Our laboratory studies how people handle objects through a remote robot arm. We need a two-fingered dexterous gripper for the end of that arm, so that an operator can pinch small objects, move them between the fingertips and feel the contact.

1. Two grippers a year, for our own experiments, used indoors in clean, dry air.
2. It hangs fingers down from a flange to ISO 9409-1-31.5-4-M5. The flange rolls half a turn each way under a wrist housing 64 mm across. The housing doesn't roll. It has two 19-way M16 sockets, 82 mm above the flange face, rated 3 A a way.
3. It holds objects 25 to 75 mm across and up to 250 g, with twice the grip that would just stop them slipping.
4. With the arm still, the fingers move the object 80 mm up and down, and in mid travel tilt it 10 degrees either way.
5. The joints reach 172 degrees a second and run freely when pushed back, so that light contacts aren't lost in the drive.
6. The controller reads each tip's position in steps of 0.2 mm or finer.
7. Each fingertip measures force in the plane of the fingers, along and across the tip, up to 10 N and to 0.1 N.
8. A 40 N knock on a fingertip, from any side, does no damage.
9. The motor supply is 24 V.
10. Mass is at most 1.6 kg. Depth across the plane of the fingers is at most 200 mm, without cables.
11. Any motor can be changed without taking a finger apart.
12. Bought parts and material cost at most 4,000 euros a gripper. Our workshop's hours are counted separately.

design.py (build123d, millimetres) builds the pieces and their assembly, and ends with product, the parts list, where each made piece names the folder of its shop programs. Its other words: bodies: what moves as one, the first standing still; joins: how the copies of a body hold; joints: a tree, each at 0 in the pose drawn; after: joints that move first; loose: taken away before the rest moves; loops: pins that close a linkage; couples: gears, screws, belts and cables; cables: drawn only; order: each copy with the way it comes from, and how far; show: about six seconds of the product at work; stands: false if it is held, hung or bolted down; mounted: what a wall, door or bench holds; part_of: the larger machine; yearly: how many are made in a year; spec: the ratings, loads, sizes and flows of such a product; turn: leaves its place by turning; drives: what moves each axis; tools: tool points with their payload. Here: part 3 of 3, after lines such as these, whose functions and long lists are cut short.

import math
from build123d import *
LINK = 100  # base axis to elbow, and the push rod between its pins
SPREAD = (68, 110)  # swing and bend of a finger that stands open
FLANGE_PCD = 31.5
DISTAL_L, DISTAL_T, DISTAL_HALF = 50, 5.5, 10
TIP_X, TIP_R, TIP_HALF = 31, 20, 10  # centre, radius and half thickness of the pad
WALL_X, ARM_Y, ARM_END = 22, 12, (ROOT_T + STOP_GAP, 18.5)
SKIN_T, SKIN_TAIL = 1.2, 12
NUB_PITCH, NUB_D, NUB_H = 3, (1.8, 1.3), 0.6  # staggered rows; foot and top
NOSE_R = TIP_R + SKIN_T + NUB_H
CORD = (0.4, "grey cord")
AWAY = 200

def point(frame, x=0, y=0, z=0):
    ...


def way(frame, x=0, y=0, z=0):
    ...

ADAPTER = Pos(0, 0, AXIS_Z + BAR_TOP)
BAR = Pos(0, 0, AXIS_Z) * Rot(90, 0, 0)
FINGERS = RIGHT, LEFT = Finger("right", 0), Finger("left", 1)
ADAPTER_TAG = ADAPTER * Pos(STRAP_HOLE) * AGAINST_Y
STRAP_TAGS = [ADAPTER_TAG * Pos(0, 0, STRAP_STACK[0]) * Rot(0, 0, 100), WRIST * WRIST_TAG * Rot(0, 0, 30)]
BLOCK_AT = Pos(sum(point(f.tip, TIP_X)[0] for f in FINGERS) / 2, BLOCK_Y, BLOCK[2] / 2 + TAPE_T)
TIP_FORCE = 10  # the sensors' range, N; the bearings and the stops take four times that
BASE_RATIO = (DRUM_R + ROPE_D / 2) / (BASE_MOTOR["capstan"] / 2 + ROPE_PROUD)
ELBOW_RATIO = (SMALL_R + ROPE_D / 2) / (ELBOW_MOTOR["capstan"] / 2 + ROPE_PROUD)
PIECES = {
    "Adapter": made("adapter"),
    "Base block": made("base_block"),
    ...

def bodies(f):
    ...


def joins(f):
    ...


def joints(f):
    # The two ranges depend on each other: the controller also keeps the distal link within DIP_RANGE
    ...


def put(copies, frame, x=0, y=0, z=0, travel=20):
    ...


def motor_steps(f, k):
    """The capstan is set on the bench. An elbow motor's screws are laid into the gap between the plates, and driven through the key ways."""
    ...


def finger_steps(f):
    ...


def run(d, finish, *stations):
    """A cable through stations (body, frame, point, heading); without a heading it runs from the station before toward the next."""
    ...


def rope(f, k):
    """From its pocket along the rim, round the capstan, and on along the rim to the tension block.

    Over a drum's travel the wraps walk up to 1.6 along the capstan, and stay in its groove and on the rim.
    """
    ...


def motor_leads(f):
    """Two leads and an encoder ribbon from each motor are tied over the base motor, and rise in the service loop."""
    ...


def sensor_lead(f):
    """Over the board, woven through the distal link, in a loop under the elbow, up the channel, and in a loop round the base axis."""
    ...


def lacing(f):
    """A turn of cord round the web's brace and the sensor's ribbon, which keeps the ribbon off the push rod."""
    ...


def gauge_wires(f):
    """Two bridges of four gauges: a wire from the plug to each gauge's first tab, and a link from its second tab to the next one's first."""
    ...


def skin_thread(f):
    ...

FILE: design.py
def skin_stitch(f):
    """Whipped across the skin's upper end, between its first two rows of nubs."""
    x, y = ARM_END[0] + NUB_PITCH, ARM_END[1] + SKIN_T + CORD[0]
    return run(*CORD, *[(f.body("distal"), f.tip, (x, y + 1.4 * (k % 2), (k - 3) * NUB_PITCH), (0, 0, 1)) for k in range(7)])


STRAP = run(2, "tinned", ("frame", STRAP_TAGS[0], (10.5, 0, 1.3), (0.1, -1, 0)), ("frame", ADAPTER, (12, -26.5, 6.5)), ("frame", STRAP_TAGS[1], (10.5, 0, 1.3), (0, 1, 0)))


def numbered(piece, count):
    return [f"{piece}-{k + 1}" for k in range(count)]


# The hand is built on the bench, and goes onto the arm last. A rope goes in with its ferrules, and the wires are soldered before the carrier goes on; cables have no steps
ORDER = [
    {"put": ["Arm wrist-1", "Wrist socket-1"]},
    {"group": "adapter", "steps": [{"put": ["Adapter-1"]}, put("Flange dowel-1", ADAPTER, z=1)]},
    put("@adapter", ADAPTER, z=-1), put(numbered("Flange screw", 4), ADAPTER, z=-1),
    put("Strap spacer-1", ADAPTER_TAG, z=1), put("Strap tag-1", ADAPTER_TAG, z=1), put("Strap washer-1", ADAPTER_TAG, z=1), put("Adapter strap screw-1", ADAPTER_TAG, z=1),
    put("Strap tag-2", STRAP_TAGS[1], z=1, travel=4), put("Wrist strap screw-1", STRAP_TAGS[1], z=1, travel=8),
    {"group": "hand", "steps": [
        {"put": ["Base block-1"]}, put(numbered("Adapter dowel", 2), BAR, y=1),
        put(LEFT.one("Base plate"), LEFT.base, z=1), put(numbered("Plate dowel", 2), BAR, z=1, travel=25), put(RIGHT.one("Base plate"), RIGHT.base, z=1),
        *[put([*f.copies("Plate screw", 6), f.one("Tower screw")], f.base, z=1) for f in FINGERS],
        *[step for f in FINGERS for k in (0, 1) for step in motor_steps(f, k)],
        *finger_steps(RIGHT), *finger_steps(LEFT)]},
    put("@hand", ADAPTER, z=-1, travel=80), put(numbered("Hanger screw", 2), ADAPTER, z=-1, travel=30),
    *[put(f.one("Harness plug"), f.socket, z=1, travel=12) for f in FINGERS],
    {"put": numbered("Lead tie", 2) + numbered("Bundle tie", 2), "in_place": "tied"},
    {"group": "block", "steps": [{"put": ["Test block-1"]}, {"put": ["Tape-1"], "in_place": "wound"}, {"put": ["Tape-2"], "in_place": "wound"}]},
    put("@block", ADAPTER, y=-1, travel=40),
]

LIFT, LIFT_WAY, ROLL = 30, Vector(0.6, 0, 0.8), 16


def angles(f, swing, bend):
    return {f.body("base"): round(swing - f.swing, 2), f.body("elbow"): round(bend - (90 + f.dip - f.swing), 2)}


def reach(f, centre):
    """The joint values that bring a finger's pad centre to a point."""
    x, y, _ = (f.base.inverse() * Pos(centre)).position
    span, far = DISTAL_L + TIP_X, math.hypot(x, y)
    bend = math.degrees(math.acos((LINK ** 2 + span ** 2 - far ** 2) / (2 * LINK * span)))
    swing = math.degrees(math.atan2(x, -y) + math.acos((LINK ** 2 + far ** 2 - span ** 2) / (2 * LINK * far)))
    return angles(f, swing, bend)


def grasp(seconds, lift=0, roll=0, apart=0, rise=0):
    block = Pos(LIFT_WAY * lift) * BLOCK_AT * Rot(0, roll, 0)
    move = {"block.slide": -lift, "block.turn": roll}
    for f, side in zip(FINGERS, (1, -1)):
        x, _, z = Vector(point(f.tip, TIP_X)) - BLOCK_AT.position
        move |= reach(f, point(block, x + side * apart, 0, z + rise))
    return {"move": move, "seconds": seconds, "steady": not apart}


OPEN = {joint: value for f in FINGERS for joint, value in angles(f, *SPREAD).items()}
SHOW = [grasp(0.4, apart=30, rise=4), {"move": OPEN, "seconds": 0.9}, grasp(0.9, apart=30, rise=4), grasp(0.4),
        *[grasp(0.25, LIFT * k / 4) for k in (1, 2, 3, 4)],
        *[grasp(0.25, LIFT, ROLL * k / 2) for k in (1, 2, 1, 0, -1, -2, -1, 0)],
        *[grasp(0.25, LIFT * k / 4) for k in (3, 2, 1, 0)]]

product = {
    "name": "Two-fingered planar dexterous hand",
    "yearly": 2,
    "pieces": PIECES,
    "bodies": {"frame": ["Arm wrist-1"], **bodies(RIGHT), **bodies(LEFT), "block": ["Test block-1", "Tape-1", "Tape-2"]},
    "joins": [["Flange dowel-1", "Adapter-1", "press"], *[[name, "Base block-1", "press"] for name in numbered("Adapter dowel", 2) + numbered("Plate dowel", 2)],
              *[[name, "Test block-1", "glue"] for name in numbered("Tape", 2)], *joins(RIGHT), *joins(LEFT)],
    "joints": [*joints(RIGHT), *joints(LEFT),
               {"name": "block", "type": "turn-slide", "on": "frame", "moves": "block", "at": point(BLOCK_AT), "axis": list(-LIFT_WAY), "about": [0, 1, 0],
                "range": {"slide": [-LIFT, AWAY], "turn": [-ROLL, ROLL]}, "loose": True, "after": OPEN}],
    "loops": [{"between": [f.body("rod"), f.body("distal")], "at": point(f.rod, LINK), "axis": way(f.base, z=1)} for f in FINGERS],
    # Each rope drives both ways, and its wraps hold on the capstan by friction
    "couples": [{"follows": f.body(motor), "drive": f.body(drum), "ratio": -round(ratio, 3), "cable": True} for f in FINGERS
                for motor, drum, ratio in (("base motor", "base", BASE_RATIO), ("elbow motor", "small drum", ELBOW_RATIO))],
    # Motor torque times ratio, less a tenth for friction. Holding 250 g at a friction of 0.8, twice over against slip, asks up to 0.29 N m of an elbow
    "drives": [drive for f in FINGERS for drive in (
        {"joint": f.body("base"), "by": [f.one("Base motor stator"), f.one("Base motor rotor")], "rated": 0.35, "peak": 0.9, "speed": 172},
        {"joint": f.body("elbow"), "by": [f.one("Elbow motor stator"), f.one("Elbow motor rotor")], "rated": 0.35, "peak": 0.6, "speed": 172, "with": f.body("base")})],
    "tools": [{"on": f.one("Skin"), "at": point(f.tip, TIP_X + NOSE_R), "payload_kg": 0.125} for f in FINGERS],  # 250 g between the two tips
    # Electrics. Amplifiers, counters and the converter stand in the controller's cabinet; each finger's leads run in a service loop to one 19-way plug, in a user socket of the wrist.
    #   24 V, 12 A supply: four current amplifiers. Two 0.5 mm2 leads go to each motor, through a slow 2 A fuse:
    #     base 1.1 A and elbow 1.6 A, both limited to 2.8 A. The amplifiers allow the peak for two seconds.
    #   5 V, 0.5 A logic supply: four encoders of 40 mA, each on a five-core ribbon (0 V, index, A, 5 V, B) to its counter.
    #   5 V, 0.2 A quiet supply: two sensor boards of 31 mA, each on a four-core ribbon (force 1, 0 V, 5 V, force 2) to 12-bit inputs.
    #   Each board feeds two full bridges through its eight-way plug. The strap earths the hand to the wrist.
    #   The arm's stop button and a watchdog open the relay in the 24 V rail. There are no brakes or fans: without power the fingers let go.
    "cables": [STRAP, *[cable for f in FINGERS for cable in (rope(f, 0), rope(f, 1), *motor_leads(f), *sensor_lead(f), lacing(f), *gauge_wires(f), skin_thread(f), skin_stitch(f))]],
    "order": ORDER,
    "show": SHOW,
    "stands": False,
    "mounted": ["Arm wrist-1"],
    "part_of": "industrial robot arm",
    "spec": {"grams": 1270 + 605 + 75,
             "volts": 24, "mates": [["Adapter-1", f"PCD {FLANGE_PCD}"]],
             "loads": [{"on": f.one("Tip carrier"), "newtons": TIP_FORCE, "way": way(f.tip, *push), "at": point(f.tip, TIP_X)} for f, push in zip(FINGERS, ((-1, 0, 0), (0, 1, 0)))]},
}
